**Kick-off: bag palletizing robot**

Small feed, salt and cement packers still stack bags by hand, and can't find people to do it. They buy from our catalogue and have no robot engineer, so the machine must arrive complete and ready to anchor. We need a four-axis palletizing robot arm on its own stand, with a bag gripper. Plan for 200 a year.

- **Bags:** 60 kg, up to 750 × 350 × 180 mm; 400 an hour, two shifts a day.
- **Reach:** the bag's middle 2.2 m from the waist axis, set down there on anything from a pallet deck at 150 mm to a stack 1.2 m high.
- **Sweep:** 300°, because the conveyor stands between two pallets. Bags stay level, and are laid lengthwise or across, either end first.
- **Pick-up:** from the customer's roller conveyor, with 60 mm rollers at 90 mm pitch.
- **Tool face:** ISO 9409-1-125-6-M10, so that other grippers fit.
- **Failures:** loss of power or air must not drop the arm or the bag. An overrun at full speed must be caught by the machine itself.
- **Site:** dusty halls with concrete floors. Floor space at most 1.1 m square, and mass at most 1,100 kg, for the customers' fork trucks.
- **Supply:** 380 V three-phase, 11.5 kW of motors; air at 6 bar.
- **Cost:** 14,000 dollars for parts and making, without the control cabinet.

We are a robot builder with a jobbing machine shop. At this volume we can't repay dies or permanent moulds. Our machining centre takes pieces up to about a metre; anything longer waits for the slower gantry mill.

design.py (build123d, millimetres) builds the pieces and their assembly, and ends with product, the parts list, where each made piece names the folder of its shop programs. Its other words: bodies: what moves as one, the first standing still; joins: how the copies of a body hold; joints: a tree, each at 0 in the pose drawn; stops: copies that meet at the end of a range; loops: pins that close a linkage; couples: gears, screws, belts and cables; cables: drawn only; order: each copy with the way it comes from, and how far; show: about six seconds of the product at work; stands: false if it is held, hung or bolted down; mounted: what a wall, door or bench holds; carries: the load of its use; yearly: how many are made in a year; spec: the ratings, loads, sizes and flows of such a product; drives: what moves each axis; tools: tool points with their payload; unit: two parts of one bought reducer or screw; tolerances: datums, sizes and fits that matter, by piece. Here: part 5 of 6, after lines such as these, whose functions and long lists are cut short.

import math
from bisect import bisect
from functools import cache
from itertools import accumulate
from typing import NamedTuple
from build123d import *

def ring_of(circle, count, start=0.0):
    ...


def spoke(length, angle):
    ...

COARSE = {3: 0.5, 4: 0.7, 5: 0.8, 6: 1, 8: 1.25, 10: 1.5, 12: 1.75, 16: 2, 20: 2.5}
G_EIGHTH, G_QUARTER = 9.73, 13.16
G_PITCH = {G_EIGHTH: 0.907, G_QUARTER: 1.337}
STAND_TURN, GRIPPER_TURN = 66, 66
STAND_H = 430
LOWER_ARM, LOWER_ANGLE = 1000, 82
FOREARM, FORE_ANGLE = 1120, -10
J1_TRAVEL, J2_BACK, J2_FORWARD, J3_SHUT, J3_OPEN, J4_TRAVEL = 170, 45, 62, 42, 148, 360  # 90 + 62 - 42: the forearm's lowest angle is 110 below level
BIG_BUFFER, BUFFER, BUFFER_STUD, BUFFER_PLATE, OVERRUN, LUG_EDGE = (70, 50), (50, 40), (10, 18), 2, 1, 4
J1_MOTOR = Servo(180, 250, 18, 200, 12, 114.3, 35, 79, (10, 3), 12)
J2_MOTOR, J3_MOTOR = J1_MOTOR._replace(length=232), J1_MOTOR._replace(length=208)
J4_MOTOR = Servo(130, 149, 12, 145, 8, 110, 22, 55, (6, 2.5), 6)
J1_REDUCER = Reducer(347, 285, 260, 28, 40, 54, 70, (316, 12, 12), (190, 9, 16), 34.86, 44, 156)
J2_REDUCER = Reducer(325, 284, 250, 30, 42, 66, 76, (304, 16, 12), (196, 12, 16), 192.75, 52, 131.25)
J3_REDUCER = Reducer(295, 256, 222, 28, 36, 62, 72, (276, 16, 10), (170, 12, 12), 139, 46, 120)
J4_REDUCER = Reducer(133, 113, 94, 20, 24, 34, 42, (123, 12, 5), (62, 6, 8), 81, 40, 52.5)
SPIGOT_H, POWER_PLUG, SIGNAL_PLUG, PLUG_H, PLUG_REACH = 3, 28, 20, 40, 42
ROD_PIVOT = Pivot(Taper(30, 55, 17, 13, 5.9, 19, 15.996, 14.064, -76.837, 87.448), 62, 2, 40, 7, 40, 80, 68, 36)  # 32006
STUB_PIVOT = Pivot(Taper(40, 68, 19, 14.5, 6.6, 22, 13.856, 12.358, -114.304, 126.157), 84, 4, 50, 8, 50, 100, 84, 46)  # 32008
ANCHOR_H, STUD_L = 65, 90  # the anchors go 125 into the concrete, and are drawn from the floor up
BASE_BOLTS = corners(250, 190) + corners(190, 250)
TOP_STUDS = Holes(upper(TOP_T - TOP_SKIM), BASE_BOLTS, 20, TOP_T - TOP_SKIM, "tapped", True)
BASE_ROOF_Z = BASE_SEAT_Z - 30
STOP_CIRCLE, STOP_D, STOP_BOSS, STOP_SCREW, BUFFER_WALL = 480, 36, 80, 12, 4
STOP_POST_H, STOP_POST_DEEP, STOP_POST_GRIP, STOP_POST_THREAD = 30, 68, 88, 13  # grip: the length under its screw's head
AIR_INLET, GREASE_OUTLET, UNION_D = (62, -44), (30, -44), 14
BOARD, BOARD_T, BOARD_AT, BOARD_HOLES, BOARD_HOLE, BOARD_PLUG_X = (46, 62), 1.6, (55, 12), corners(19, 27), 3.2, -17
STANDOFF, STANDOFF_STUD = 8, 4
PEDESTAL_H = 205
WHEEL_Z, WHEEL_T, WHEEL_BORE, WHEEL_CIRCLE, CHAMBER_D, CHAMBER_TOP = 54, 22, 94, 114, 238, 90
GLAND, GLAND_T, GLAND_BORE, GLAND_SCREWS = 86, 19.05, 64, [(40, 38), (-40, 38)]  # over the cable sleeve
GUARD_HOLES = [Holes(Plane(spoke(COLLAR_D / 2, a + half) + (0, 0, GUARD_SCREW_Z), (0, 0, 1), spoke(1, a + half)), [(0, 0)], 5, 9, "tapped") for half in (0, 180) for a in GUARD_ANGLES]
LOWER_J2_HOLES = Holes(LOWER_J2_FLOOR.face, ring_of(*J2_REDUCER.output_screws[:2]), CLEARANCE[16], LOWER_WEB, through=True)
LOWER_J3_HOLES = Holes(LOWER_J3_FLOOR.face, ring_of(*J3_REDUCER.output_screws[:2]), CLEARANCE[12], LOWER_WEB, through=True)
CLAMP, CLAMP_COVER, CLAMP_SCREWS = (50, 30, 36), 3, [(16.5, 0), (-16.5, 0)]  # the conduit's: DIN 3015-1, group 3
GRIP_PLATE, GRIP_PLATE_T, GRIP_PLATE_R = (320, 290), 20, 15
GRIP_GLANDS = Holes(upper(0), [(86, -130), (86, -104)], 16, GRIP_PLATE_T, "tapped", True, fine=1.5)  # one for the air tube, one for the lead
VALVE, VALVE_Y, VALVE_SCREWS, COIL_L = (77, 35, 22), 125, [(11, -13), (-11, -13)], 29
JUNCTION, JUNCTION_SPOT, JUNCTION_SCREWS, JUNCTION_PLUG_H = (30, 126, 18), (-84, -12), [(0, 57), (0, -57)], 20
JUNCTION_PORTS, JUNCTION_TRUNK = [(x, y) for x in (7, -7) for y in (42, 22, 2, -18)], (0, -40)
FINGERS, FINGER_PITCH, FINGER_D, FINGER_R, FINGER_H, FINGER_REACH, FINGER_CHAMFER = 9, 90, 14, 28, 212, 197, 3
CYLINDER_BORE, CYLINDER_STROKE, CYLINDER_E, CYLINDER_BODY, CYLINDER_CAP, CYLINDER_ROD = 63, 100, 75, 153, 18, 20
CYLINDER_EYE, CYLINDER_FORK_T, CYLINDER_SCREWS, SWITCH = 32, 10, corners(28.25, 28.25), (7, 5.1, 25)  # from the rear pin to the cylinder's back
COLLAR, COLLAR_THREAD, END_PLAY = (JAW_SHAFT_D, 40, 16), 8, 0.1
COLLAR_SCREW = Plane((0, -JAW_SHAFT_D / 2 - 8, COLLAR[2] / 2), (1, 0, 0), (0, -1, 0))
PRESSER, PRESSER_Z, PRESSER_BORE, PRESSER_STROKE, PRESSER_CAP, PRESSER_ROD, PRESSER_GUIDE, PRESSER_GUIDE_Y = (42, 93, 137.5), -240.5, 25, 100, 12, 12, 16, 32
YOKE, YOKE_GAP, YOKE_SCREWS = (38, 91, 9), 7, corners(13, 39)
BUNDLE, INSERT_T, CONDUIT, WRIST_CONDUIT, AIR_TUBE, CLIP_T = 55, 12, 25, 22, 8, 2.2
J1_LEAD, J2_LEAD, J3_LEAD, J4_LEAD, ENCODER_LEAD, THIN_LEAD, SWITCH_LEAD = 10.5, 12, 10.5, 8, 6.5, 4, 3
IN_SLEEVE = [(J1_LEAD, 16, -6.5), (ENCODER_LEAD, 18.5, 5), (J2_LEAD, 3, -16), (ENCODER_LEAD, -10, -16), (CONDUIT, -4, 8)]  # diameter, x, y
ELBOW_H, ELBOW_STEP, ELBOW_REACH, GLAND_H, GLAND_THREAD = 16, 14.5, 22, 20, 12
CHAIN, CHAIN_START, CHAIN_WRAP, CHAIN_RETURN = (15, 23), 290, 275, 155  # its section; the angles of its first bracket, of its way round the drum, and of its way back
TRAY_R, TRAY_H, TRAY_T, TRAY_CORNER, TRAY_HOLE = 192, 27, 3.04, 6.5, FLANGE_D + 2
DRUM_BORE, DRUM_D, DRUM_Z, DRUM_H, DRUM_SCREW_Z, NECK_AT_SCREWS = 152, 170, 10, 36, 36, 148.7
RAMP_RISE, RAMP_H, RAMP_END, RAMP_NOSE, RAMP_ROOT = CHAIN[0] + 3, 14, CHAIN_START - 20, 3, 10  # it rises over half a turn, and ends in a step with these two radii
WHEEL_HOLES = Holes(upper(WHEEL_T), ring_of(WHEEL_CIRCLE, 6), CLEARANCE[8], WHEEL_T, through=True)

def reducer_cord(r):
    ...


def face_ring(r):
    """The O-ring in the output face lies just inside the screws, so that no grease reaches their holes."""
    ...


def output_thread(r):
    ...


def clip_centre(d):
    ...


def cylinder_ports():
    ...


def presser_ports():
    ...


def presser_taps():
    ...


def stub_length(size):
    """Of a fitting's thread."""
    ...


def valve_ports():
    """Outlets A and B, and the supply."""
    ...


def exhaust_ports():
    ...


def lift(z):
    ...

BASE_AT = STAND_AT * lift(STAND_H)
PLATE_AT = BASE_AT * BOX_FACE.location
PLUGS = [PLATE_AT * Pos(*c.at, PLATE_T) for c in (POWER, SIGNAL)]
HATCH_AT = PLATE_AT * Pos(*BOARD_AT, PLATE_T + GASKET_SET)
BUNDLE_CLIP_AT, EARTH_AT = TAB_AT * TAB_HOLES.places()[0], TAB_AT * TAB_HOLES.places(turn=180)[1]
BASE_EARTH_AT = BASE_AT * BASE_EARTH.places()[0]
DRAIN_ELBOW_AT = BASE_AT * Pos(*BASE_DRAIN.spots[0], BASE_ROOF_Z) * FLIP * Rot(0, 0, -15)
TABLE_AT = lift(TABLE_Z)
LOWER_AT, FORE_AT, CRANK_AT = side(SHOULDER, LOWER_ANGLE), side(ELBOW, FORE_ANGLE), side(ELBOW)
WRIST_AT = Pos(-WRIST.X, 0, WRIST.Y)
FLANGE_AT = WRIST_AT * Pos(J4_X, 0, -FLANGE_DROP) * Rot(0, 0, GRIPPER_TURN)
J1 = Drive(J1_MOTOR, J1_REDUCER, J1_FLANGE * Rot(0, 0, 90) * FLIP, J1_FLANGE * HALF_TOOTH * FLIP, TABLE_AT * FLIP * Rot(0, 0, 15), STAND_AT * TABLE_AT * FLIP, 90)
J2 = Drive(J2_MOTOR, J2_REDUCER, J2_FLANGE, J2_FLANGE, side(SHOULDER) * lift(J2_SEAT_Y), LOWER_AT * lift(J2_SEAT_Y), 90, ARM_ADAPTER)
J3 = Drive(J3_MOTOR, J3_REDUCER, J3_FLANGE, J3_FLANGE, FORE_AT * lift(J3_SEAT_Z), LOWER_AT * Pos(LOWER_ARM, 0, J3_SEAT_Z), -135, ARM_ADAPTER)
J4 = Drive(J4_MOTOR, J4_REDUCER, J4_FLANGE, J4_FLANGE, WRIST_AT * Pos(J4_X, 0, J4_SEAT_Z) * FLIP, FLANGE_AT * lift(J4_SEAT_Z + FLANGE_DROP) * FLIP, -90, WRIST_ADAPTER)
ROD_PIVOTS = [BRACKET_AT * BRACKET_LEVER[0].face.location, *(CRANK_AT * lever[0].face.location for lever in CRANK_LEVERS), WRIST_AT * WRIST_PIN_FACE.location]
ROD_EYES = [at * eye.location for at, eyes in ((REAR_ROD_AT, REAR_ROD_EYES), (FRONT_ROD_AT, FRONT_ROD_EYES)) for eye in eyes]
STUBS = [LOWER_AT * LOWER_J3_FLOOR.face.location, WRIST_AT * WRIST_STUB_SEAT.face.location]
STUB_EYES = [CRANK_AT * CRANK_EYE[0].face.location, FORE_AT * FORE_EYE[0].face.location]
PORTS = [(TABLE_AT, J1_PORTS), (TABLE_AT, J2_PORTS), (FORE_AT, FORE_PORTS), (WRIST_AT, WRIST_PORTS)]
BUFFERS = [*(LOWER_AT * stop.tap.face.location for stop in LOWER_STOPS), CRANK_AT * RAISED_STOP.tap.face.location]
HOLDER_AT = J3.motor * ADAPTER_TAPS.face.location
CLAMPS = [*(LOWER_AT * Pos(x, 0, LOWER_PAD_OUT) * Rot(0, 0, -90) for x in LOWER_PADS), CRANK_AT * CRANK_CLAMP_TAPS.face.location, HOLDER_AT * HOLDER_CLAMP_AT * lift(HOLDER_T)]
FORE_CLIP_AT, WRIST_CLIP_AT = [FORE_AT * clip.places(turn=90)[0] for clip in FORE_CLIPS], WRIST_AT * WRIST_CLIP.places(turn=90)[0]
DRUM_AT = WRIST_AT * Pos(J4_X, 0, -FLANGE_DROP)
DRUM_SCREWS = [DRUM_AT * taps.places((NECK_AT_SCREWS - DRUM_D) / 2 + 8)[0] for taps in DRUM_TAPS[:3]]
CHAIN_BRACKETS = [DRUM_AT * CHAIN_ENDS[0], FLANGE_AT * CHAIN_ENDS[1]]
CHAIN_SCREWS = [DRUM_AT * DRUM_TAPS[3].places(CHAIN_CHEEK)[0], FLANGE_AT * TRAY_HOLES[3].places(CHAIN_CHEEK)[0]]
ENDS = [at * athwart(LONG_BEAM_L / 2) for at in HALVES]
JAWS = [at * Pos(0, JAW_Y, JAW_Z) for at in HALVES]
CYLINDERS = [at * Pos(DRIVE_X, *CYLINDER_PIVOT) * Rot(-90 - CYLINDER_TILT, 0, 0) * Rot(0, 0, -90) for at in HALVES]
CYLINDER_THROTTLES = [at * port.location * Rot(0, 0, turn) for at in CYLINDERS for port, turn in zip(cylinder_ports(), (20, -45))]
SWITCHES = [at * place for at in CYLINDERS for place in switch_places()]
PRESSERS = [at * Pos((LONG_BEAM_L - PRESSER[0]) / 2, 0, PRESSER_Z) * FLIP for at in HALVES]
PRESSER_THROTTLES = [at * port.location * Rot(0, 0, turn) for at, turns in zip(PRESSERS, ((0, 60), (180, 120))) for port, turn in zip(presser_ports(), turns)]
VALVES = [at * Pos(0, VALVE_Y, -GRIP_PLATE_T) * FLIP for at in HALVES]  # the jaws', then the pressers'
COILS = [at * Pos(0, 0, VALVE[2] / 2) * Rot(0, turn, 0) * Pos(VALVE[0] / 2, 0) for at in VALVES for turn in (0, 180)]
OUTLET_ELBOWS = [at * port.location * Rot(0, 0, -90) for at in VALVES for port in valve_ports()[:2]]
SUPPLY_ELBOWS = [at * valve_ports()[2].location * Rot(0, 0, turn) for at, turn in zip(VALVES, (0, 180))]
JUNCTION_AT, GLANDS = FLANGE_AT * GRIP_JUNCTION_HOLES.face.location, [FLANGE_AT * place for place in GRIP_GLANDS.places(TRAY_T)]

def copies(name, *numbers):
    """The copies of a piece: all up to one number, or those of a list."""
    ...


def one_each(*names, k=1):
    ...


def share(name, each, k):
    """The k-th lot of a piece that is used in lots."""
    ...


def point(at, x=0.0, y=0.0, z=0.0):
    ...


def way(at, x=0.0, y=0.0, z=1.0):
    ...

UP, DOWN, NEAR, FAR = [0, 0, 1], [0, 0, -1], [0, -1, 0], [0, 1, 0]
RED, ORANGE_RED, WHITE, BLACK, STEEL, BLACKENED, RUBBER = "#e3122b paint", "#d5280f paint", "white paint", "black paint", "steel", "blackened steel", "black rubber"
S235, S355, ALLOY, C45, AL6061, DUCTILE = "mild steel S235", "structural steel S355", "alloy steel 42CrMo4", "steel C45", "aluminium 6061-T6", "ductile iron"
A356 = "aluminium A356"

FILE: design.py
MADE = {
    "Foot plate": (S235, ORANGE_RED), "Leg": (S235, ORANGE_RED), "Lower rail": (S235, ORANGE_RED), "Upper rail": (S235, ORANGE_RED), "Top plate": (S235, ORANGE_RED),
    "Base": (DUCTILE, RED), "Cable sleeve": (S355, BLACKENED), "Stop post": (C45, RED), "Connector plate": (S235, RED), "Harness tab": (S235, RED), "Battery board": ("FR4", "green plastic"),
    "Turntable": (DUCTILE, RED), "J1 wheel": (ALLOY, STEEL), "J1 pinion": (ALLOY, STEEL), "Neck guard": ("steel DC01", RED), "Stop pin": (S355, RED), "Rod bracket": (DUCTILE, RED),
    "Harness gland": (AL6061, BLACK), "Harness grommet": ("rubber NBR", RUBBER), "Harness insert": ("rubber NBR", RUBBER), "Lower arm": (A356, RED), "Forearm": (A356, RED), "Wrist housing": (A356, RED), "Tool flange": (C45, RED),
    "Bell crank": (DUCTILE, RED), "Rear rod": (DUCTILE, RED), "Front rod": (DUCTILE, RED),
    "Rod pin": (ALLOY, STEEL), "Rod spacer": (C45, STEEL), "Rod washer": (C45, RED), "Rod cap": (AL6061, RED),
    "Stub shaft": (ALLOY, STEEL), "Stub spacer": (C45, STEEL), "Stub washer": (C45, RED), "Stub cap": (AL6061, RED),
    "Gripper plate": (AL6061, "aluminium"), "Centring ring": (C45, STEEL), "Cross beam": ("aluminium 6063-T6", "aluminium"), "Long beam": ("aluminium 6063-T6", "aluminium"),
    "End plate": (AL6061, "dark grey paint"), "Jaw shaft": ("hardened shaft steel", STEEL), "Swing arm": (AL6061, RED), "Jaw rail": (S235, WHITE), "Finger": (S355, WHITE), "Drive arm": (AL6061, RED),
    "Cylinder lug": (S235, "dark grey paint"), "Chain tray": ("aluminium 5052-H32", "aluminium"), "Chain drum": (AL6061, RED), "Presser pad": (AL6061, "aluminium"), "Pad face": ("rubber NBR", RUBBER),
    "Arm adapter": (AL6061, BLACK), "Wrist adapter": (AL6061, BLACK), "Conduit holder": (S235, BLACK), "Battery hatch": (S235, RED), "Hatch gasket": ("rubber NBR", RUBBER)}
# Socket screws are of grade 12.9. But for those of the earth and the hatch, every screw, stud and nut of the arm and the gripper is set in threadlocker, which "joins" leaves out
SOCKET_SCREWS = {
    "J1 carrier screw": "M16x55", "Stop post screw": "M12x100", "Plate screw": "M5x12", "Harness screw": "M6x10", "Earth screw": "M6x10", "Socket screw": "M4x8", "Board screw": "M3x6",
    "J1 motor screw": "M12x35", "J1 case screw": "M12x50", "Wheel screw": "M8x30", "Pinion screw": "M12x80", "Guard screw": "M5x8", "Stop pin screw": "M12x110", "Gland screw": "M6x30",
    "Bracket screw": "M12x45", "J2 motor screw": "M12x90", "J2 case screw": "M12x50", "J2 gear screw": "M12x50", "J2 carrier screw": "M16x50", "J3 motor screw": "M12x90",
    "J3 case screw": "M10x50", "J3 gear screw": "M12x50", "J3 carrier screw": "M12x45", "J4 motor screw": "M8x60", "J4 case screw": "M5x30", "J4 gear screw": "M6x30",
    "J4 carrier screw": "M8x20", "Rod cap screw": "M5x16", "Stub cap screw": "M5x16", "Stub flange screw": "M8x20", "Clip screw": "M6x16", "Gripper screw": "M10x40", "Beam screw": "M8x100",
    "End plate screw": "M8x30", "Shaft screw": "M10x25", "Rail screw": "M8x16", "Lug screw": "M8x55", "Valve screw": "M4x30", "Junction screw": "M4x25", "Presser screw": "M6x20", "Pad screw": "M6x12",
    "Clamp screw": "M6x50", "Holder screw": "M6x16", "Chain screw": "M4x8", "Hatch screw": "M4x10"}
PAINTED_OVER = ("Guard screw", "Bracket screw", "J2 carrier screw", "Rod cap screw", "Stub cap screw", "Lever screw")


def bought(name, finish, material, grams, *threads):
    return {"bought": name, "finish": finish, "material": material, "grams": grams, **({"threads": list(threads)} if threads else {})}


def thread(male, d, at, length, pitch=0):
    """From the origin of at, along its -z."""
    return {"male": male, "d": d, "pitch": pitch or COARSE[d], "from": point(at), "to": point(at, z=-length)}


def servo_pieces(axis, m, name, frame, stator, rotor, bearing, brake):
    return {f"{axis} motor frame": bought(name, BLACK, "aluminium", frame),
            f"{axis} rating plate": bought(name, STEEL, "aluminium", round(m.frame * m.length / 4500)),
            f"{axis} stator": bought(name, "copper", "copper", stator),
            f"{axis} rotor": bought(name, STEEL, "steel", rotor, thread(False, m.end_screw, lift(m.shaft_length), 2.5 * m.end_screw)),
            f"{axis} motor bearing": bought(name, STEEL, "steel", bearing),
            f"{axis} brake": bought(name, "zinc steel", "steel", brake),
            f"{axis} encoder": bought(name, "green plastic", "FR4", 120),
            f"{axis} power plug": bought(name, "dark grey paint", "aluminium", 120),
            f"{axis} encoder plug": bought(name, "dark grey paint", "aluminium", 70),
            f"{axis} motor O-ring": {"bought": "ORING {}x{}".format(*m.o_ring)}}


def reducer_pieces(axis, r, name, case, carrier, disc, crank, bearing, gear):
    circle, count, d = r.output_screws
    taps = [thread(False, 8, Pos(x, y, WHEEL_Z), 12) for x, y in WHEEL_HOLES.spots] if r is J1_REDUCER else []
    return {f"{axis} reducer case": bought(name, BLACKENED, "steel", case),
            f"{axis} carrier": bought(name, STEEL, "steel", carrier, *[thread(False, d, Pos(x, y, r.output), output_thread(r)) for x, y in ring_of(circle, count)]),
            f"{axis} cycloid disc": bought(name, STEEL, "steel", disc),
            f"{axis} reducer crank": bought(name, STEEL, "steel", crank),
            f"{axis} main bearing": bought(name, STEEL, "steel", bearing),
            f"{axis} {'centre' if taps else 'input'} gear": bought(name, STEEL, "steel", gear, *taps),
            f"{axis} reducer seal": bought(name, RUBBER, "rubber NBR", round(r.carrier / 4)),
            **{f"{axis} {seat} O-ring": bought(name, RUBBER, "rubber NBR", round(0.003 * ring * reducer_cord(r) ** 2, 1)) for seat, ring in (("case", r.pilot), ("carrier", face_ring(r)))}}


def fitting(name, grams, size=G_QUARTER):
    return bought(name, "blue plastic", "brass", grams, thread(True, size, Location(), stub_length(size), G_PITCH[size]))


SERVO = "AC servo motor 380 V {} kW {} N m, {} A, {} A peak, {} rpm, 3000 rpm at most, 24 V brake {} N m, absolute encoder, thermal protector, oil seal, angled plugs"
BUFFER_RED, BUFFER_CREAM = "#d8122b plastic", "#eadfc8 plastic"
CYLINDER, PRESSER_NAME = "compact air cylinder 63 x 100, air cushions, rear fork and rod clevis for pins 16, two reed switches 24 V", "guided air cylinder 25 x 100, with bumpers"
VALVE_NAME = "solenoid valve 5/2 G1/4, bistable, two coils 24 V 3 W, manual overrides"
POWER_NAME = "heavy-duty connector size 16B with locking lever, modular insert: 12 pins 690 V 40 A, 12 pins 250 V 10 A, and earth"
SIGNAL_NAME = "heavy-duty connector size 10B with locking lever, 42 pins 250 V 10 A and earth"
PIECES = {
    **{name: {"folder": name.lower().replace(" ", "_"), "material": material, "finish": finish} for name, (material, finish) in MADE.items()},
    "Lever washer": {"folder": "rod_washer", "material": C45, "finish": RED},
    **{name: {"bought": f"ISO4762 {size}", "finish": RED if name in PAINTED_OVER else BLACKENED} for name, size in SOCKET_SCREWS.items()},
    **{name: {"bought": "ISO10642 M10x25", "finish": RED if name in PAINTED_OVER else BLACKENED} for name in ("Lever screw", "Rod end screw", "Stub end screw")},
    "Tray screw": {"bought": "ISO10642 M4x12", "finish": BLACKENED},
    "Anchor": bought("floor anchor M16", BLACKENED, "steel", 100, thread(True, 16, Location(), ANCHOR_H)), "Anchor washer": {"bought": "ISO7089 M16"}, "Anchor nut": {"bought": "ISO4032 M16"},
    "Base stud": {"bought": f"ROD M20x{STUD_L}", "finish": BLACKENED}, "Base washer": {"bought": "ISO7089 M20", "finish": BLACKENED}, "Base nut": {"bought": "ISO4032 M20", "finish": BLACKENED},
    "Bracket dowel": {"bought": "ISO2338 8x24"}, "Flange dowel": {"bought": "ISO2338 10x20"}, "Clevis clip": {"bought": "DIN6799 12"}, **{name: {"bought": "ISO4026 M8x8"} for name in ("Collar screw", "Drum screw")},
    "J2 carrier washer": {"bought": "ISO7089 M16", "finish": RED}, "J3 carrier washer": {"bought": "ISO7089 M12", "finish": BLACKENED}, "Lug washer": {"bought": "ISO7089 M8"},
    **servo_pieces("J1", J1_MOTOR, "high-inertia " + SERVO.format(3, 19, 12, 30, 1500, 30), 5800, 8400, 6300, 290, 3200),
    **servo_pieces("J2", J2_MOTOR, SERVO.format(4.5, 28.6, 16.5, 40, 1500, 43), 5400, 8700, 6500, 290, 3200),
    **servo_pieces("J3", J3_MOTOR, SERVO.format(3, 19, 12, 30, 1500, 30), 4800, 7000, 5200, 290, 2700),
    **servo_pieces("J4", J4_MOTOR, SERVO.format(1, 4.8, 3, 9, 2000, 12), 2100, 1700, 1700, 80, 900),
    **reducer_pieces("J1", J1_REDUCER, "hollow cycloidal reducer RV-200C 34.86:1", 14000, 24000, 4500, 900, 1900, 2300),
    **reducer_pieces("J2", J2_REDUCER, "cycloidal reducer RV-500N 192.75:1", 13800, 24500, 4900, 1400, 2100, 750),
    **reducer_pieces("J3", J3_REDUCER, "cycloidal reducer RV-380N 139:1", 11500, 18500, 3700, 1000, 1700, 750),
    **reducer_pieces("J4", J4_REDUCER, "cycloidal reducer RV-25N 81:1", 1350, 1400, 260, 55, 140, 160),
    "Centre bearing inner ring": bought("ball bearing 61815", STEEL, "steel", 60), "Centre bearing outer ring": bought("ball bearing 61815", STEEL, "steel", 90),
    "Rod bearing cup": bought("taper roller bearing 32006", STEEL, "steel", 56), "Rod bearing cone": bought("taper roller bearing 32006", STEEL, "steel", 114),
    "Stub bearing cup": bought("taper roller bearing 32008", STEEL, "steel", 89), "Stub bearing cone": bought("taper roller bearing 32008", STEEL, "steel", 181),
    "Rod seal": bought("shaft seal 40x55x7", RUBBER, "rubber NBR", 14), "Stub seal": bought("shaft seal 50x68x8", RUBBER, "rubber NBR", 22), "Sleeve seal": bought("shaft seal 60x80x8", RUBBER, "rubber NBR", 30),
    **{name: bought(f"pack of inner-ring shims {pivot.bearing.bore}x{pivot.abutment}, 0.1 to 0.5 thick", STEEL, "steel", grams) for name, pivot, grams in (("Rod shims", ROD_PIVOT, 2.4), ("Stub shims", STUB_PIVOT, 3.1))},
    "Waist buffer": bought(f"polyurethane tube {STOP_D} x {STOP_D + 2 * BUFFER_WALL}, {STOP_POST_H} long", BUFFER_RED, "TPU", 18),
    **{name: bought("polyurethane stop buffer {} x {}, 95 Shore A, with stud M10".format(*size), BUFFER_CREAM, "TPU", grams, thread(True, BUFFER_STUD[0], Location(), BUFFER_STUD[1]))
       for name, size, grams in (("Shoulder buffer", BIG_BUFFER, 290), ("Stop buffer", BUFFER, 130))},
    "Earth lug": bought("ring terminal M6, 2.5 mm2, toothed", "nickel", "copper", 2),
    "Power socket": bought(POWER_NAME, "grey paint", "aluminium", 260), "Power hood": bought(POWER_NAME, "grey paint", "aluminium", 300),
    "Signal socket": bought(SIGNAL_NAME, "grey paint", "aluminium", 190), "Signal hood": bought(SIGNAL_NAME, "grey paint", "aluminium", 210),
    **{name: bought("push-in bulkhead union for tube 8", "nickel", "brass", 30, thread(True, UNION_D, Location(), 18, 1)) for name in ("Air inlet", "Grease outlet")},
    **{name: bought("thin nut M14x1", "nickel", "brass", 3, thread(False, UNION_D, Location(), 4, 1)) for name in ("Air inlet nut", "Grease outlet nut")},
    "Blanking plug": bought("push-in blanking plug 8", "black plastic", "PA6", 2), "Sleeve liner": bought("polyamide tube 48 x 50.7", "white plastic", "PA6", 72),
    "Standoff": bought("hexagon standoff M3 x 8, male and female", "brass", "brass", 1, thread(True, 3, Location(), STANDOFF_STUD), thread(False, 3, lift(STANDOFF), 6)),
    "Grease nipple": bought("grease nipple DIN 71412 A M8x1", "zinc steel", "steel", 5, thread(True, 8, Location(), 5.5, 1)),
    **{name: bought("screw plug DIN 908 M8x1, with its sealing ring", "zinc steel", "steel", 5, thread(True, 8, Location(), 8, 1)) for name in ("Drain plug", "Outlet plug")},
    "Conduit clamp": bought("pipe clamp DIN 3015-1, 25, with cover plate", "black plastic", "PA6", 65), "Forearm clip": bought("lined P-clip 22", RUBBER, "steel", 20),
    "Harness clamp": bought("lined P-clip 55", RUBBER, "steel", 44),
    "Chain bracket": bought("end bracket of an energy chain 15 x 23 (inside 10 x 17, radius 28 both ways, 1,060 long), with tie-wrap comb", "black plastic", "PA6", 6),
    "Slot nut": bought("slot nut 8, M8", "zinc steel", "steel", 13, thread(False, 8, lift(1.2), 7.6)),
    "Jaw bush": bought("flanged plain bush 25 x 28 x 16.5", "bronze", "phosphor bronze", 22), "Pin bush": bought("plain bush 16 x 18 x 15", "bronze", "phosphor bronze", 7),
    "Jaw collar": bought("set collar DIN 705 A25", BLACKENED, "steel", 92, thread(False, COLLAR_THREAD, COLLAR_SCREW.location * lift(-0.5), 7.5)),
    "Shaft washer": bought("wide washer ISO 7093, 10.5 x 30", "zinc steel", "steel", 12),
    "Cylinder": bought(CYLINDER, "aluminium", "aluminium", 1500, *[thread(False, G_QUARTER, port.location, 10, G_PITCH[G_QUARTER]) for port in cylinder_ports()]),
    "Piston rod": bought(CYLINDER, "chrome", "steel", 800), "Cylinder switch": bought(CYLINDER, "black plastic", "PA6", 8), "Clevis pin": bought("clevis pin 16 x 37, grooved", "zinc steel", "steel", 65),
    "Presser": bought(PRESSER_NAME, "aluminium", "aluminium", 1150, *[thread(False, G_EIGHTH, port.location, 8, G_PITCH[G_EIGHTH]) for port in presser_ports()],
                      *[thread(False, 6, tap.location, 12) for tap in presser_taps()]),
    "Presser rod": bought(PRESSER_NAME, "chrome", "steel", 800, *[thread(False, 6, Pos(x, y, YOKE_GAP + YOKE[2]), YOKE[2]) for x, y in YOKE_SCREWS]),
    "Valve": bought(VALVE_NAME, "aluminium", "aluminium", 150, *[thread(False, G_QUARTER, port.location, 10, G_PITCH[G_QUARTER]) for port in valve_ports()],
                    *[thread(False, G_EIGHTH, port.location, 8, G_PITCH[G_EIGHTH]) for port in exhaust_ports()]),
    "Valve coil": bought(VALVE_NAME, "black plastic", "PA6", 85), "Silencer": bought("sintered silencer G1/8", "bronze", "brass", 7, thread(True, G_EIGHTH, Location(), 6, G_PITCH[G_EIGHTH])),
    "Cylinder throttle": fitting("push-in speed controller G1/4 for tube 8, meter-out", 36),  # set to 200 mm/s, at which an open jaw brings 2 J into the cushion
    "Presser throttle": fitting("push-in speed controller G1/8 for tube 8, meter-out", 20, G_EIGHTH),
    "Supply elbow": fitting("push-in elbow G1/4 for tube 8, with non-return valve and vent button", 30),  # the bag stays held if the air fails; the button lets the air off for service
    "Outlet elbow": fitting("push-in double elbow G1/4 for tube 8", 36), "Drain elbow": fitting("push-in elbow G1/4 for tube 8", 22),
    "Junction box": bought("passive junction box 24 V, eight M8 sockets and an M12 trunk, with plugs", "yellow plastic", "PA6", 170),
    **{name: bought("cable gland M16x1.5, long thread, for 4.5 to 10", "grey plastic", "PA6", 7, thread(True, GRIP_GLANDS.d, Location(), GLAND_THREAD, GRIP_GLANDS.pitch)) for name in ("Tube gland", "Lead gland")}}
PIECES["Top plate"]["threads"] = [thread(False, 20, place, TOP_STUDS.depth) for place in TOP_STUDS.places()]


def servo_parts(axis):
    """All of a motor but its rotor."""
    return one_each(*(f"{axis} {part}" for part in ("motor frame", "rating plate", "stator", "brake", "encoder", "power plug", "encoder plug"))) + copies(f"{axis} motor bearing", 2)


def case_parts(axis):
    return one_each(f"{axis} reducer case", f"{axis} reducer seal", f"{axis} case O-ring") + copies(f"{axis} main bearing", 2)


def carrier_parts(axis):
    return one_each(f"{axis} carrier", f"{axis} carrier O-ring") + copies(f"{axis} cycloid disc", 2) + copies(f"{axis} reducer crank", 3)


def housed(axis, drive, k):
    """What of a drive is fast to its housing."""
    return (servo_parts(axis) + case_parts(axis) + copies(f"{axis} motor O-ring", 2 if drive.adapter else 1) + copies(f"{axis} motor screw", 4) + copies(f"{axis} case screw", drive.reducer.case_screws[1])
            + one_each("Grease nipple", "Drain plug", k=k))


def driven(axis, drive):
    return carrier_parts(axis) + copies(f"{axis} carrier screw", drive.reducer.output_screws[1])


def on_shaft(kind, k):
    """What of a pivot is fast to its lever."""
    own = one_each("Rod pin", "Lever washer", "Lever screw", k=k) if kind == "Rod" else one_each("Stub shaft", k=k) + share("Stub flange screw", 6, k)
    return own + share(f"{kind} bearing cone", 2, k) + one_each(f"{kind} spacer", f"{kind} shims", f"{kind} washer", f"{kind} end screw", k=k)


def in_eye(kind, k):
    return share(f"{kind} bearing cup", 2, k) + one_each(f"{kind} seal", f"{kind} cap", k=k) + share(f"{kind} cap screw", 4, k)


def comb(k):
    return share("Jaw rail", 2, k) + share("Finger", FINGERS, k)


SIDES = ((1, "far"), (2, "near"))
BODIES = {
    "base": ["Base-1"],
    "turntable": [*one_each("Turntable", "Centre bearing outer ring", "Sleeve seal", "Stop pin", "Stop pin screw", "Rod bracket", "Harness gland", "Harness grommet", "Arm adapter"),
                  *housed("J1", J1, 1), *housed("J2", J2, 2), *on_shaft("Rod", 1), *copies("Gland screw", 2), *copies("Neck guard", 2),
                  *copies("Guard screw", len(GUARD_HOLES)), *copies("Bracket dowel", 2), *copies("Bracket screw", 4)],
    "J1 wheel": [*one_each("J1 centre gear", "J1 wheel", "Centre bearing inner ring"), *copies("Wheel screw", 6)],
    "J1 rotor": one_each("J1 rotor", "J1 pinion", "Pinion screw"),
    "lower arm": [*one_each("Lower arm", "Shoulder buffer"), *copies("Outlet plug", (1, 3)), *driven("J2", J2), *driven("J3", J3), *on_shaft("Stub", 1),
                  *copies("Stop buffer", 3), *copies("Conduit clamp", 2), *copies("Clamp screw", 4),
                  *copies("J2 carrier washer", len(LOWER_J2_HOLES.spots)), *copies("J3 carrier washer", len(LOWER_J3_HOLES.spots))],
    "forearm": ["Forearm-1", "Arm adapter-2", *housed("J3", J3, 3), *in_eye("Stub", 2), "Conduit holder-1", *copies("Holder screw", 2), "Conduit clamp-4", *share("Clamp screw", 2, 4),
                *copies("Forearm clip", 2), *copies("Clip screw", 2)],
    "bell crank": ["Bell crank-1", *in_eye("Stub", 1), *on_shaft("Rod", 2), *on_shaft("Rod", 3), "Stop buffer-4", "Conduit clamp-3", *share("Clamp screw", 2, 3)],
    "rear rod": ["Rear rod-1", *in_eye("Rod", 1), *in_eye("Rod", 2)],
    "front rod": ["Front rod-1", *in_eye("Rod", 3), *in_eye("Rod", 4)],
    "wrist": ["Wrist housing-1", "Wrist adapter-1", *housed("J4", J4, 4), *on_shaft("Stub", 2), *on_shaft("Rod", 4), "Forearm clip-3", "Clip screw-3",
              *one_each("Chain drum", "Chain bracket", "Chain screw"), *copies("Drum screw", 3)],
    **{f"{axis} rotor": one_each(f"{axis} rotor", f"{axis} input gear", f"{axis} gear screw") for axis in ("J2", "J3", "J4")},
    "gripper": [*one_each("Tool flange", "Gripper plate", "Centring ring", "Flange dowel", "Junction box", "Tube gland", "Lead gland", "Chain tray"), *one_each("Outlet plug", "Chain bracket", "Chain screw", k=2),
                *copies("Pin bush", (3, 4)), *driven("J4", J4),
                *(copy for name, count in (("Gripper screw", 6), ("Cross beam", 2), ("Long beam", 2), ("Slot nut", 8), ("Beam screw", 8), ("End plate", 2), ("End plate screw", 8), ("Jaw shaft", 2),
                                           ("Shaft washer", 4), ("Shaft screw", 4), ("Jaw collar", 4), ("Collar screw", 4), ("Presser", 2), ("Presser screw", 8),
                                           ("Presser throttle", 4), ("Valve", 2), ("Valve coil", 4), ("Valve screw", 4), ("Outlet elbow", 4), ("Supply elbow", 2), ("Silencer", 4),
                                           ("Junction screw", 2), ("Cylinder lug", 2), ("Lug washer", 4), ("Lug screw", 4), ("Tray screw", 4)) for copy in copies(name, count))],
    **{f"{name} presser": one_each("Presser rod", "Presser pad", "Pad face", k=k) + share("Pad screw", 4, k) for k, name in SIDES},
    **{f"{name} jaw": comb(k) + one_each("Drive arm", "Swing arm", "Pin bush", k=k) + share("Jaw bush", 2, k) + share("Rail screw", 4, k) for k, name in SIDES},
    **{f"{name} cylinder": one_each("Cylinder", k=k) + one_each("Clevis pin", "Clevis clip", k=k + 2) + share("Cylinder throttle", 2, k) + share("Cylinder switch", 2, k) for k, name in SIDES},
    **{f"{name} piston": one_each("Piston rod", "Clevis pin", "Clevis clip", k=k) for k, name in SIDES}}

# Seals and dowels (m6 in H7) are drawn at the size of their seats. Caps and the connector plate lie on liquid gasket, which is left out
JOINS = [
    *([f"Leg-{k}", other, "weld"] for k in (1, 2, 3, 4) for other in (f"Foot plate-{k}", "Top plate-1", *(f"{rail} rail-{n}" for rail in ("Lower", "Upper") for n in (k, (k - 2) % 4 + 1)))),
    *([rail, "Top plate-1", "weld"] for rail in copies("Upper rail", 4)),
    ["Harness tab-1", "Connector plate-1", "weld"], ["Harness grommet-1", "Harness gland-1", "press"], ["Blanking plug-1", "Grease outlet-1", "press"],
    ["Waist buffer-1", "Stop post-1", "glue"], ["Harness insert-1", "Harness clamp-1", "clamp"], ["Sleeve liner-1", "Cable sleeve-1", "glue"],
    ["Cable sleeve-1", "Base-1", "press"], ["Sleeve seal-1", "Turntable-1", "press"], ["Flange dowel-1", "Gripper plate-1", "press"],
    ["Centre bearing inner ring-1", "J1 centre gear-1", "press"],
    *([dowel, "Turntable-1", "press"] for dowel in copies("Bracket dowel", 2)),
    *([copy, link, "press"] for kind, k, link in (("Rod", 1, "Rear rod-1"), ("Rod", 2, "Rear rod-1"), ("Rod", 3, "Front rod-1"), ("Rod", 4, "Front rod-1"), ("Stub", 1, "Bell crank-1"), ("Stub", 2, "Forearm-1"))
      for copy in in_eye(kind, k)[:3]),
    *([bush, f"{seat}-{k}", "press"] for k in (1, 2)
      for bush, seat in zip(share("Jaw bush", 2, k) + copies("Pin bush", (k, k + 2)), ("Drive arm", "Swing arm", "Drive arm", "Cylinder lug"))),
    *([finger, rail, "weld"] for k in (1, 2) for finger in share("Finger", FINGERS, k) for rail in share("Jaw rail", 2, k)),
    *([f"Pad face-{k}", f"Presser pad-{k}", "glue"] for k in (1, 2))]


def hinge(name, on, moves, at, axis, **more):
    return {"name": name, "type": "hinge", "on": on, "moves": moves, "at": point(at), "axis": axis, **more}


LEAN, ELBOW_ANGLE = 90 - LOWER_ANGLE, 180 - LOWER_ANGLE + FORE_ANGLE
# The ranges are the controller's; the buffers of J1, J2 and J3 stand just beyond them. It also limits J2 and J3 together, to keep the forearm no more than
# 20 degrees above level, where the bell crank's buffer stands behind it; the ends of J2 and J3 keep it within 110 below. "after" gives each a setting of the other at which its whole range is free
JOINTS = [
    hinge("J1", "base", "turntable", TABLE_AT, UP, range=[STAND_TURN - J1_TRAVEL, STAND_TURN + J1_TRAVEL]),
    hinge("J2", "turntable", "lower arm", LOWER_AT, NEAR, range=[-J2_BACK - LEAN, J2_FORWARD - LEAN], after={"J3": 26}),
    hinge("J3", "lower arm", "forearm", FORE_AT, NEAR, range=[ELBOW_ANGLE - J3_OPEN, ELBOW_ANGLE - J3_SHUT], after={"J2": 35}),
    hinge("wrist pivot", "forearm", "wrist", WRIST_AT, NEAR),
    hinge("J4", "wrist", "gripper", FLANGE_AT, UP, range=[-J4_TRAVEL, J4_TRAVEL]),
    hinge("crank pivot", "lower arm", "bell crank", CRANK_AT, NEAR),
    hinge("rear rod pivot", "turntable", "rear rod", ROD_PIVOTS[0], NEAR),
    hinge("front rod pivot", "bell crank", "front rod", ROD_PIVOTS[2], NEAR),
    hinge("J1 wheel", "turntable", "J1 wheel", TABLE_AT, UP),
    hinge("J1 rotor", "turntable", "J1 rotor", J1.rotor, UP),
    hinge("J2 rotor", "turntable", "J2 rotor", J2.rotor, NEAR),
    hinge("J3 rotor", "forearm", "J3 rotor", J3.rotor, NEAR),
    hinge("J4 rotor", "wrist", "J4 rotor", J4.rotor, UP),
    *(hinge(f"{name} jaw", "gripper", f"{name} jaw", JAWS[k - 1], way(JAWS[k - 1], 1, 0, 0)) for k, name in SIDES),
    *(hinge(f"{name} cylinder", "gripper", f"{name} cylinder", CYLINDERS[k - 1], way(JAWS[k - 1], 1, 0, 0)) for k, name in SIDES),
    *({"name": f"{name} piston", "type": "slide", "on": f"{name} cylinder", "moves": f"{name} piston", "at": point(CYLINDERS[k - 1], z=CYLINDER_EYE + CYLINDER_BODY), "axis": way(CYLINDERS[k - 1], z=-1),
       "range": [0, CYLINDER_STROKE]} for k, name in SIDES),
    *({"name": f"{name} presser", "type": "slide", "on": "gripper", "moves": f"{name} presser", "at": point(PRESSERS[k - 1]), "axis": DOWN, "range": [0, PRESSER_STROKE]} for k, name in SIDES)]


def put(names, way_in=None, travel=60):
    return {"put": names if isinstance(names, list) else [names], **({"from": way_in, "travel": travel} if way_in else {})}


def group(name, way_in, travel, *steps):
    """Built on the bench, then put in as one."""
    return [{"group": name, "steps": list(steps)}, put(f"@{name}", way_in, travel)]


def back(direction):
    return [-v for v in direction]


def motor_steps(axis, shaft, gear, screw, adapter=None):
    """The motor gets its O-ring, its gear and, where it has one, its adapter, and goes in shaft first."""
    adapted = [put(adapter, shaft, 140), put(f"{axis} motor O-ring-2", shaft, 90)] if adapter else []
    return [*group(f"{axis} motor", back(shaft), 220, put(servo_parts(axis) + copies(f"{axis} rotor")), put(f"{axis} motor O-ring-1", shaft, 90), put(gear, shaft, 100), put(screw, shaft, 110), *adapted),
            put(copies(f"{axis} motor screw", 4), back(shaft), 100 if adapter else 45)]


def reducer_steps(axis, drive, adapter):
    out = way(drive.case)
    return [put(case_parts(axis) + carrier_parts(axis), out, 120), put(copies(f"{axis} case screw", drive.reducer.case_screws[1]), out, 80),
            *motor_steps(axis, out, f"{axis} input gear-1", f"{axis} gear screw-1", adapter)]


def carrier_steps(axis, drive):
    return [put(copies(f"{axis} carrier {piece}", drive.reducer.output_screws[1]), FAR, 90) for piece in ("washer", "screw")]


def port_steps(k):
    at, ports = PORTS[k - 1]
    return [put(one_each("Grease nipple", "Drain plug", k=k), way(at * ports.face.location), 15)]


def pin_steps(k):
    out = way(ROD_PIVOTS[k - 1])
    return [put(f"Rod pin-{k}", out, 45), put(f"Lever washer-{k}", back(out), 15), put(f"Lever screw-{k}", back(out), 30)]


def stub_steps(k):
    return [put(f"Stub shaft-{k}", way(STUBS[k - 1]), 80), put(share("Stub flange screw", 6, k), way(STUBS[k - 1]), 30)]


def eye_steps(kind, k):
    """Both cups are pressed in on the bench, with the eye on an anvil; the cone and the seal on the lever's side follow."""
    out = way({"Rod": ROD_EYES, "Stub": STUB_EYES}[kind][k - 1])
    return [put(f"{kind} bearing cup-{2 * k}", back(out), 40), put(one_each(f"{kind} bearing cup", f"{kind} bearing cone", k=2 * k - 1), out, 35), put(f"{kind} seal-{k}", out, 15)]


def closing_steps(kind, k):
    out = back(way({"Rod": ROD_EYES, "Stub": STUB_EYES}[kind][k - 1]))
    return [put(f"{kind} spacer-{k}", out), put(f"{kind} shims-{k}", out, 40), put(f"{kind} bearing cone-{2 * k}", out, 40), put(f"{kind} washer-{k}", out, 20), put(f"{kind} end screw-{k}", out, 35),
            put(f"{kind} cap-{k}", out, 15), put(share(f"{kind} cap screw", 4, k), out, 20)]


def jaw_steps(k):
    """A shaft is threaded through both arms of its jaw, and the comb is screwed to them."""
    along, outward = way(JAWS[k - 1], -1, 0, 0), way(JAWS[k - 1], 0, 1, 0)
    return [put(f"Jaw shaft-{k}"),
            *(step for arm, n, end in (("Drive arm", 2 * k - 1, along), ("Swing arm", 2 * k, back(along)))
              for step in (put(f"{arm}-{k}", end, 120), put(f"Jaw bush-{n}", end, 120), put(f"Jaw collar-{n}", end, 100))),
            put(f"Pin bush-{k}", along, 20), put(share("Collar screw", 2, k), DOWN, 20),
            *group(f"comb {k}", back(outward), 45, put(share("Jaw rail", 2, k)), put(share("Finger", FINGERS, k), outward, 220)),
            put(share("Rail screw", 4, k), back(outward), 50)]


def cylinder_steps(k):
    """A cylinder drops onto its lug and its horn, and is pinned to both."""
    along = way(JAWS[k - 1], -1, 0, 0)
    return [*group(f"cylinder {k}", UP, 60, put(one_each("Cylinder", "Piston rod", k=k) + share("Cylinder switch", 2, k)), put(share("Cylinder throttle", 2, k), back(along), 15)),
            put(copies("Clevis pin", (k, k + 2)), along, 50), put(copies("Clevis clip", (k, k + 2)), DOWN, 20)]


def clamp_steps(k):
    return [put(f"Conduit clamp-{k}", way(CLAMPS[k - 1]), 30), put(share("Clamp screw", 2, k), way(CLAMPS[k - 1]))]


def buffer_step(name, k):
    return put(name, way(BUFFERS[k]), 25)


def valve_steps(k):
    outward = way(VALVES[k - 1], 0, -1, 0)
    return group(f"valve {k}", DOWN, 30, put([f"Valve-{k}", *share("Valve coil", 2, k)]), put(share("Silencer", 2, k), outward, 15), put(f"Supply elbow-{k}", outward, 15),
                 put(share("Outlet elbow", 2, k), back(outward), 15))


def end_steps(k):
    """An end plate gets its presser, and goes onto the spigots of both shafts."""
    out = way(ENDS[k - 1])
    return [*group(f"end {k}", out, 160, put(one_each("Presser", "Presser rod", k=k)), put(share("Presser throttle", 2, k), back(out), 15), put(f"Presser pad-{k}", DOWN, 15),
                   put(share("Pad screw", 4, k), DOWN, 20), put(f"Pad face-{k}", DOWN, 15), put(f"End plate-{k}", out, 70), put(share("Presser screw", 4, k), out, 30)),
            put(share("Shaft washer", 2, k), out, 150), put(share("Shaft screw", 2, k), out, 150)]


BOX_WAY, ALONG = way(PLATE_AT), way(FLANGE_AT, 1, 0, 0)
# The stand, the connector plate with its tab and the two combs are welded and painted beforehand; here each is built where it is first needed
ORDER = [
    put(copies("Foot plate", 4)), put(copies("Leg", 4), UP), *(put(copies(rail, pair), UP, 410) for rail in ("Lower rail", "Upper rail") for pair in ((1, 3), (2, 4))), put("Top plate-1", UP),
    put(copies("Anchor", 4), UP, 30), put(copies("Anchor washer", 4), UP), put(copies("Anchor nut", 4), UP), put(copies("Base stud", 8), UP, 30),
    *group("waist", UP, 90,
           put(case_parts("J1") + carrier_parts("J1") + copies("J1 centre gear")), put("J1 wheel-1", UP), put(copies("Wheel screw", 6), UP),
           put(one_each("Centre bearing inner ring", "Centre bearing outer ring"), UP, 20), put("Turntable-1", UP, 120), put(copies("J1 case screw", J1_REDUCER.case_screws[1]), DOWN),
           put("Neck guard-1", [1, 0, 0], 260), put("Neck guard-2", [-1, 0, 0], 260), *(put(f"Guard screw-{k}", way(hole.face.location), 100) for k, hole in enumerate(GUARD_HOLES, 1)),
           put("Stop pin-1", DOWN, 70), put("Stop pin screw-1", DOWN, 170), put(copies("Bracket dowel", 2), UP, 20),
           *group("bracket", UP, 30, put("Rod bracket-1"), *pin_steps(1)), put(copies("Bracket screw", 4), DOWN),
           *group("base", DOWN, 320, put("Base-1"), put("Cable sleeve-1", UP), put("Sleeve liner-1", UP, 320), put("Drain elbow-1", DOWN, 20),
                  put("Stop post-1", UP), put("Stop post screw-1", UP, 140), put("Waist buffer-1", UP, 70)),
           put(copies("J1 carrier screw", J1_REDUCER.output_screws[1]), DOWN)),
    *({"put": [f"{name}-{k}"], "path": [[0, 0, 60], [300 * v for v in way(BASE_AT, x, y, 0)]]} for name in ("Base washer", "Base nut") for k, (x, y) in enumerate(BASE_BOLTS, 1)),
    put("Sleeve seal-1", UP, 25), put("Harness gland-1", UP, 20), put(copies("Gland screw", 2), UP, 35), put("Harness grommet-1", UP, 20),
    *motor_steps("J1", DOWN, "J1 pinion-1", "Pinion screw-1"), *port_steps(1), *port_steps(2), *reducer_steps("J2", J2, "Arm adapter-1"),
    *group("lower arm", FAR, 100, put("Lower arm-1"), *(buffer_step(name, k) for k, name in enumerate(copies("Shoulder buffer") + copies("Stop buffer", 3))),
           put(copies("Outlet plug", (1, 3)), FAR, 15), *stub_steps(1)), *carrier_steps("J2", J2),
    *group("forearm", NEAR, 160, put("Forearm-1"), *eye_steps("Stub", 2), *port_steps(3), *reducer_steps("J3", J3, "Arm adapter-2")), *carrier_steps("J3", J3),
    *group("wrist", FAR, 260, put("Wrist housing-1"), *stub_steps(2), *pin_steps(4), *port_steps(4), *reducer_steps("J4", J4, "Wrist adapter-1"),
           put("Chain drum-1", DOWN, 60), *(put(f"Drum screw-{k}", way(at), 15) for k, at in enumerate(DRUM_SCREWS, 1)),
           put("Tool flange-1", DOWN, 20), put("Outlet plug-2", DOWN, 20), put(copies("J4 carrier screw", J4_REDUCER.output_screws[1]), DOWN, 40)),
    *closing_steps("Stub", 2),
    *group("rear rod", FAR, 90, put("Rear rod-1"), *eye_steps("Rod", 1), *eye_steps("Rod", 2)), *closing_steps("Rod", 1),
    *group("front rod", FAR, 90, put("Front rod-1"), *eye_steps("Rod", 3), *eye_steps("Rod", 4)), *closing_steps("Rod", 4),
    *group("bell crank", FAR, 100, put("Bell crank-1"), buffer_step("Stop buffer-4", 4), *pin_steps(2), *pin_steps(3), *eye_steps("Stub", 1)),
    *closing_steps("Stub", 1), *closing_steps("Rod", 2), *closing_steps("Rod", 3),
    put("Conduit holder-1", way(HOLDER_AT), 15), put(copies("Holder screw", 2), way(HOLDER_AT), 20), *(step for k in (1, 2, 3, 4) for step in clamp_steps(k)),
    put(copies("Forearm clip", 2), NEAR), put(copies("Clip screw", 2), NEAR), put("Forearm clip-3", NEAR, 40), put("Clip screw-3", UP, 30),
    *(put(f"Chain {piece}-1", way(CHAIN_SCREWS[0]), 20) for piece in ("bracket", "screw")),
    put("Earth lug-2", BOX_WAY, 70), put("Earth screw-2", BOX_WAY, 80),

    *group("connector plate", BOX_WAY, 140, put("Connector plate-1"), put("Harness tab-1", back(BOX_WAY), 20), put(one_each("Harness clamp", "Earth lug"), UP), put("Harness insert-1", back(BOX_WAY), 25), put(one_each("Harness screw", "Earth screw"), UP),
           put(one_each("Air inlet", "Grease outlet"), BOX_WAY, 25), put(one_each("Air inlet nut", "Grease outlet nut"), back(BOX_WAY), 25), put("Blanking plug-1", BOX_WAY, 25),
           *(put(one_each(f"{name} socket", f"{name} hood"), BOX_WAY, 25) for name in ("Power", "Signal")), put(copies("Socket screw", 8), BOX_WAY, 15)),
    put(copies("Plate screw", 6), BOX_WAY, 15), put("Hatch gasket-1", BOX_WAY, 30),
    *group("hatch", BOX_WAY, 45, put("Battery hatch-1"), put(copies("Standoff", 4), back(BOX_WAY), 10), put("Battery board-1", back(BOX_WAY), 10), put(copies("Board screw", 4), back(BOX_WAY), 10)),
    put(copies("Hatch screw", 4), BOX_WAY, 15),
    *group("gripper", DOWN, 60,
           put(copies("Long beam", 2)), put(copies("Slot nut", 4), ALONG, 250), put(share("Slot nut", 4, 2), back(ALONG), 250),
           put(copies("Cylinder lug", 2), UP, 20), put("Pin bush-3", back(ALONG), 20), put("Pin bush-4", ALONG, 20), put(copies("Lug washer", 4), DOWN, 15), put(copies("Lug screw", 4), DOWN),
           *group("cage", DOWN, 160, *jaw_steps(1), *group("jaw 2", way(JAWS[1], 0, 1, 0), 600, *jaw_steps(2)), *end_steps(1), *end_steps(2)),
           put(copies("End plate screw", 4), ALONG, 160), put(share("End plate screw", 4, 2), back(ALONG), 160), *cylinder_steps(1), *cylinder_steps(2), put(copies("Cross beam", 2), UP, 90),
           *group("gripper plate", UP, 90, put("Gripper plate-1"), put("Centring ring-1", UP, 15), put("Flange dowel-1", UP, 20), *valve_steps(1), *valve_steps(2),
                  put(copies("Valve screw", 4), DOWN, 60), put("Junction box-1", DOWN, 50), put(copies("Junction screw", 2), DOWN, 60)),
           put(copies("Beam screw", 8), UP, 120),
           put("Chain tray-1", UP, 20), put(copies("Tray screw", 4), UP, 20), put(one_each("Tube gland", "Lead gland") + copies("Chain bracket", (2,)), UP, 20), put("Chain screw-2", UP, 20)),
    put(copies("Gripper screw", 6), DOWN, 220)]


def on(body, at, spot=(0, 0, 0), heading=(0, 0, 1)):
    """A point of a cable, and its heading there, both in the frame at."""
    return [body, point(at, *spot), way(at, *heading)]


def into_plug(body, at):
    return on(body, at, (PLUG_REACH, 0, PLUG_H), (-1, 0, 0))


def at_elbow(body, at, heading, outlet=0):
    return on(body, at, (ELBOW_REACH, 0, ELBOW_H + outlet * ELBOW_STEP), (heading, 0, 0))


def in_clip(body, at, d, heading):
    return on(body, at, clip_centre(d), (0, heading, 0))


def in_clamp(body, k, along=0):
    return on(body, CLAMPS[k], (0, along, CLAMP[2] / 2), (0, 1, 0))


def in_bundle(k, along=0):
    """The k-th cable in the clamp behind the connector plate, or so far before it."""
    foot, (x, _, z) = Vector(*IN_SLEEVE[k][1:]), clip_centre(BUNDLE)
    return on("base", BUNDLE_CLIP_AT, (x - foot.Y, along, z + foot.X), (0, -1, 0))


def up_the_sleeve(k):
    """From that clamp, in a bight under the base's roof, up the lined sleeve to the grommet. The harness is of torsion cable (360 degrees a metre), and is laid straight
    with J1 in the middle of its travel, so that it twists by 170 degrees each way over the 0.6 m between clamp and grommet."""
    foot = Vector(*IN_SLEEVE[k][1:])
    return [in_bundle(k, 45), in_bundle(k), on("base", BASE_AT, (105 + foot.X, foot.Y - 12, 42 + foot.X), (-1, 0.15, 0)), on("base", BASE_AT, (foot.X, foot.Y, BASE_ROOF_Z + 4)),
            on("turntable", TABLE_AT * Rot(0, 0, STAND_TURN / 2), (foot.X, foot.Y, 60)), on("turntable", TABLE_AT, (foot.X, foot.Y, PEDESTAL_H + GLAND_T))]


def cable(d, *through, finish=RUBBER):
    return {"d": d, "finish": finish, "through": list(through)}


def behind(socket, dx=0, dy=0, heading=-1):
    return on("base", PLUGS[socket], (dx, dy, -16), (0, 0, heading))


def under_plate(spot, heading):
    return on("gripper", FLANGE_AT, spot, heading)


def air_hose(*through):
    return cable(AIR_TUBE, *through, finish="red plastic")


def jaw_hoses(k):
    """From the jaws' valve, under a cross beam, to the rear and the front of a cylinder."""
    side_x = (-1, 1)[k - 1]
    return [air_hose(at_elbow("gripper", OUTLET_ELBOWS[port], 1, k - 1), under_plate((side_x * 30 + 11 - 22 * port, 56, -92 - 8 * port), (side_x, -0.8, -0.3)),
                     under_plate((side_x * 122, side_x * (22 - 40 * port), -128 - 8 * port), (side_x, 0, 0)), at_elbow(f"{SIDES[k - 1][1]} cylinder", CYLINDER_THROTTLES[2 * k - 2 + port], -1)) for port in (0, 1)]


def presser_hoses(k):
    """From the pressers' valve, under a cross beam, to the top and the foot of a presser."""
    side_x = (1, -1)[k - 1]
    return [air_hose(at_elbow("gripper", OUTLET_ELBOWS[2 + port], 1, k - 1), under_plate((side_x * 30 + 22 * port - 11, -54, -90 - 8 * port), (side_x, 0.8, -0.3)),
                     under_plate((side_x * 135, -62 + 10 * port, -116 - 10 * port), (side_x, 0, -0.2 - 0.6 * port)), at_elbow("gripper", PRESSER_THROTTLES[2 * k - 2 + port], -1)) for port in (0, 1)]


def from_junction(spot, heading=1):
    return on("gripper", JUNCTION_AT, (*spot, JUNCTION[2] + JUNCTION_PLUG_H), (0, 0, heading))


def coil_lead(k, port):
    plug = on("gripper", COILS[k], (COIL_L / 2, 42.5, 0), (0, -1, 0))
    x, y, _ = (FLANGE_AT.inverse() * COILS[k] * Pos(COIL_L / 2, 0)).position
    return cable(THIN_LEAD, from_junction(JUNCTION_PORTS[port]), under_plate((x / 2 - 22, y / 6, -76), (1, y / 250, 0.3)), plug)


def switch_lead(k, port):
    body, side_x = f"{SIDES[k // 2][1]} cylinder", (-1, 1)[k // 2]
    return cable(SWITCH_LEAD, on(body, SWITCHES[k], (SWITCH[0] - 2, 0, SWITCH[2] / 2)), under_plate((side_x * 120, 6 - 4 * k, -116), (-side_x, 0, 0)), from_junction(JUNCTION_PORTS[port], -1))


def in_chain(k, along, high=CHAIN[1] / 2, heading=1):
    return on(("wrist", "gripper")[k], CHAIN_BRACKETS[k], (CHAIN[0] / 2 + 1, along, high), (0, heading, 0))


def energy_chain():
    """Round the drum and up its ramp, through its U, and back along the tray's wall."""
    inner, outer, z, turn = (DRUM_D + CHAIN[0]) / 2 + 0.5, TRAY_R - CHAIN[0] / 2 - 2, TRAY_T + 1 + CHAIN[1] / 2, CHAIN_START + CHAIN_WRAP
    at = lambda body, angle, spot, heading: on(body, DRUM_AT * Rot(0, 0, angle) * lift(z), spot, heading)
    wound = lambda angle: Vector(inner, 0) + (Vector(RAMP_RISE / 2, 0) + spoke(RAMP_RISE / 2, RAMP_END - angle)) * (angle > RAMP_END + 180)
    bend = (outer - wound(turn).X) / 2
    return [in_chain(0, 14), *(at("wrist", angle, wound(angle), (0, 1, 0)) for angle in (turn - CHAIN_WRAP * k / 7 for k in range(6, -1, -1))),
            *(at("wrist", turn, wound(turn) + (bend, 0) + spoke(bend, angle), spoke(1, angle - 90)) for angle in (135, 90, 45)),
            *(at("gripper", turn - CHAIN_RETURN * k / 4, (outer, 0), (0, -1, 0)) for k in range(4)), in_chain(1, 14, heading=-1)]


def chain_lines(k, high):
    """The air tube or the gripper's lead: in a loop before the wrist from the conduit, over the ramp and down behind its end to the chain; and from the chain down through its gland."""
    x, y = GRIP_GLANDS.spots[k]
    over_ramp = on("wrist", DRUM_AT * Rot(0, 0, RAMP_END), ((DRUM_D + CHAIN[0]) / 2, 0, DRUM_Z + RAMP_H + 10 + 10 * k), (0, 1, -0.9))
    return ([WRIST_END, on("wrist", DRUM_AT, (-128 - 12 * k, -96, 104), (-0.3, -0.5, -1)), on("wrist", DRUM_AT, (-50, -94, 66 + 8 * k), (1, 0, -0.45)), over_ramp, in_chain(0, 4, high), in_chain(0, 14, high)],
            [in_chain(1, 14, high, -1), in_chain(1, -4, high, -1), under_plate((x + 28, y + 12 - 10 * k, 56), (-1, -0.4, 0)), through_gland(k, GLAND_H), through_gland(k)])


def through_gland(k, z=-TRAY_T - GRIP_PLATE_T - 4):
    return on("gripper", GLANDS[k], (0, 0, z), (0, 0, -1))


def in_loop(body, spot, heading):
    """In a free loop about the elbow."""
    return on(body, CRANK_AT, spot, heading)


CONDUIT_START, CONDUIT_END = up_the_sleeve(4)[0], in_clamp("forearm", 3, 22)
WRIST_END = in_clip("wrist", WRIST_CLIP_AT * Pos(0, 15), WRIST_CONDUIT, 1)
# Supply, all from the cabinet, which is left out. It holds the breakers, the four drives with their overload trips, the brake relays and the two-channel stop that cuts them.
#   380 V three-phase, through the power plug's twelve 40 A pins: J1 and J3 12 A (30 peak), J2 16.5 A (40 peak), J4 3 A (9 peak). J1 and J2 have their own leads, J3 and J4 lie in the conduit.
#     Each lead also has an earth and its brake's pair.
#   24 V, 4 A: the four brakes (1 A each), through eight of the power plug's twelve small pins.
#   Earth from the power plug by one lead to a screw in a bare face of the base, and by another to the harness tab. The stand is bonded by the base's bare sole on its milled seat;
#     turntable, forearm and wrist by their motors' leads.
#   Through 34 of the signal plug's 42 pins, and each motor's encoder lead or the conduit:
#     5 V, 0.2 A an encoder, with its data pair (16 pins); the motors' thermal protectors, each to its drive's input (8 pins);
#     24 V, 0.3 A to the gripper's junction box: its pair, four outputs for the valves' coils and four inputs from the switches that report each jaw shut or open (10 pins).
#   3.6 V from the battery board to the encoders' back-up pairs, which end behind the signal plug. Its lead has the slack to let the hatch out.
#   Air at 6 bar from the inlet, through the conduit, to both valves. They keep their setting without current, so that jaws and pads stay as they are in a stop or a power cut.
# The harness is laid after the gripper is hung. A conduit or the energy chain is drawn as one cable, without the lines in it, and an air tube as a cable, without its bore or its Y-piece
CABLES = [
    *(cable(d, on("base", at, (0, 0, 78)), on("base", BASE_AT, (out, -25, -40), (0.15, 0, -1)), on("base", BASE_AT, (out + 170, y, d / 2 - STAND_H), (1, -0.4, 0)),
            on("base", BASE_AT, (out + 480, y - 220, d / 2 - STAND_H), (1, -0.9, 0))) for at, d, out, y in zip(PLUGS, (20, 16), (560, 505), (-60, -110))),
    cable(J1_LEAD, behind(0, -20), *up_the_sleeve(0), on("turntable", TABLE_AT, (62, 0, 318), (1, 0, 0.4)), into_plug("turntable", J1.sockets()[0])),
    cable(ENCODER_LEAD, behind(1, -18, 8), *up_the_sleeve(1), on("turntable", TABLE_AT, (58, 6, 392), (1, -0.1, 0.6)), into_plug("turntable", J1.sockets()[1])),
    *(cable(IN_SLEEVE[2 + socket][0], start, *up_the_sleeve(2 + socket), on("turntable", TABLE_AT, (70, -22, z + 34), (1, 0, -0.1)), on("turntable", TABLE_AT, (out, -135, z), (0, -1, 0)),
            on("turntable", TABLE_AT, (20, y, z), (-1, 0, 0)), into_plug("turntable", J2.sockets()[socket]))
      for socket, start, out, y, z in ((0, behind(0, -6, -8), 128, -262, 246), (1, behind(1, 2, -8), 142, -300, 232))),
    # From the grommet to the first clamp the conduit is a free loop of 740 mm, which stays off the lower arm's hub through J2's range
    cable(CONDUIT, *up_the_sleeve(4), on("turntable", TABLE_AT, (40, 150, 405), (-0.2, 1, 0.25)), on("lower arm", LOWER_AT, (25, 150, 275), (0.15, -1, 0)),
          # Nothing slides at the elbow: a free loop of 570 mm between two clamps takes J2's angle, and one of 500 mm the forearm's. So that neither bends tighter than 80 mm, the second stands high
          in_clamp("lower arm", 0), in_clamp("lower arm", 1), in_loop("lower arm", (-4, -32, 257), (0.1, 0.8, 0.6)), in_loop("bell crank", (18, 140, 320), (0.1, 1, -0.1)), in_clamp("bell crank", 2),
          in_loop("bell crank", (27, 315, 4), (-0.3, 0.45, -0.85)), in_loop("forearm", (-59, 280, -114), (-0.4, -0.8, -0.4)), in_clamp("forearm", 3), CONDUIT_END),
    *(cable(d, CONDUIT_END, on("forearm", FORE_AT, spot, (1, 0.3, 0)), into_plug("forearm", at)) for at, d, spot in zip(J3.sockets(), (J3_LEAD, ENCODER_LEAD), ((-72, 118, -290), (-66, 108, -338)))),
    cable(WRIST_CONDUIT, CONDUIT_END, on("forearm", FORE_AT, (-100, 72, -312), (0.4, -0.2, -1)), on("forearm", FORE_AT, (10, 78, -384), (1, 0, 0)), on("forearm", FORE_AT, (240, 66, -215), (1, -0.05, 1)),
          *(in_clip("forearm", at, WRIST_CONDUIT, -1) for at in FORE_CLIP_AT), on("forearm", FORE_AT, (FOREARM - 110, 14, -76), (1, 0, -0.2)), in_clip("wrist", WRIST_CLIP_AT, WRIST_CONDUIT, 1), WRIST_END),
    *(cable(d, WRIST_END, on("wrist", WRIST_AT, spot), into_plug("wrist", at)) for at, d, spot in zip(J4.sockets(), (J4_LEAD, ENCODER_LEAD), ((-308, -106, 5), (-328, -102, 30)))),
    *(cable(d, behind(socket, 12, -8), CONDUIT_START) for socket, d in ((0, 13), (1, 10))),
    air_hose(on("base", PLATE_AT, (*AIR_INLET, -18), (0, 0, -1)), on("base", PLATE_AT, (18, -29, -58), (-1, 0.45, -0.4)), CONDUIT_START),
    cable(AIR_TUBE, at_elbow("base", DRAIN_ELBOW_AT, 1), on("base", BASE_AT, (150, 58, 70), (1, -0.1, -0.4)), on("base", PLATE_AT, (*GREASE_OUTLET, -18)), finish="white plastic"),
    cable(THIN_LEAD, on("base", BASE_EARTH_AT, (0, 20, 3), (0, 1, 0)), behind(0, -36, 8, 1), finish="green plastic"),
    cable(THIN_LEAD, on("base", EARTH_AT, (0, 20, 3), (0, 1, 0)), on("base", PLATE_AT, (-66, -14, -76), (0, 1, 0)), behind(0, -36, -8, 1), finish="green plastic"),
    cable(THIN_LEAD, on("base", HATCH_AT, (BOARD_PLUG_X, 0, -STANDOFF - BOARD_T - 6), (0, 0, -1)), on("base", PLATE_AT, (56, 4, -90), (0, 0, -1)), on("base", PLATE_AT, (38, 0, -112), (-1, -0.2, 0)),
          on("base", PLATE_AT, (18, -6, -70), (-0.3, -0.2, 1)), behind(1, 24, 8, 1)),
    cable(CHAIN[0], *energy_chain(), finish="black plastic"),
    *(air_hose(*through) for through in chain_lines(0, 12)), *(cable(ENCODER_LEAD, *through) for through in chain_lines(1, 16)),
    air_hose(through_gland(0), under_plate((84, -132, -56), (-0.2, -0.2, -1)), under_plate((62, -156, -60), (-0.6, -0.2, 1)), at_elbow("gripper", SUPPLY_ELBOWS[1], -1)),
    air_hose(through_gland(0), under_plate((84, -92, -78), (0, 1, 0)), under_plate((82, 120, -72), (0, 1, 0.2)), at_elbow("gripper", SUPPLY_ELBOWS[0], -1)),
    cable(ENCODER_LEAD, through_gland(1), under_plate((50, -50, -104), (-1, 0.8, 0)), under_plate((-50, 20, -104), (-1, 0.3, 0)), from_junction(JUNCTION_TRUNK, -1)),
    *(coil_lead(k, port) for k, port in enumerate((2, 3, 0, 1))), *(switch_lead(k, 7 - k) for k in range(4)),
    *jaw_hoses(1), *jaw_hoses(2), *presser_hoses(1), *presser_hoses(2)]


def jaws(stroke):
    return {f"{name} piston": stroke for _, name in SIDES}


def pads(stroke):
    return {f"{name} presser": stroke for _, name in SIDES}
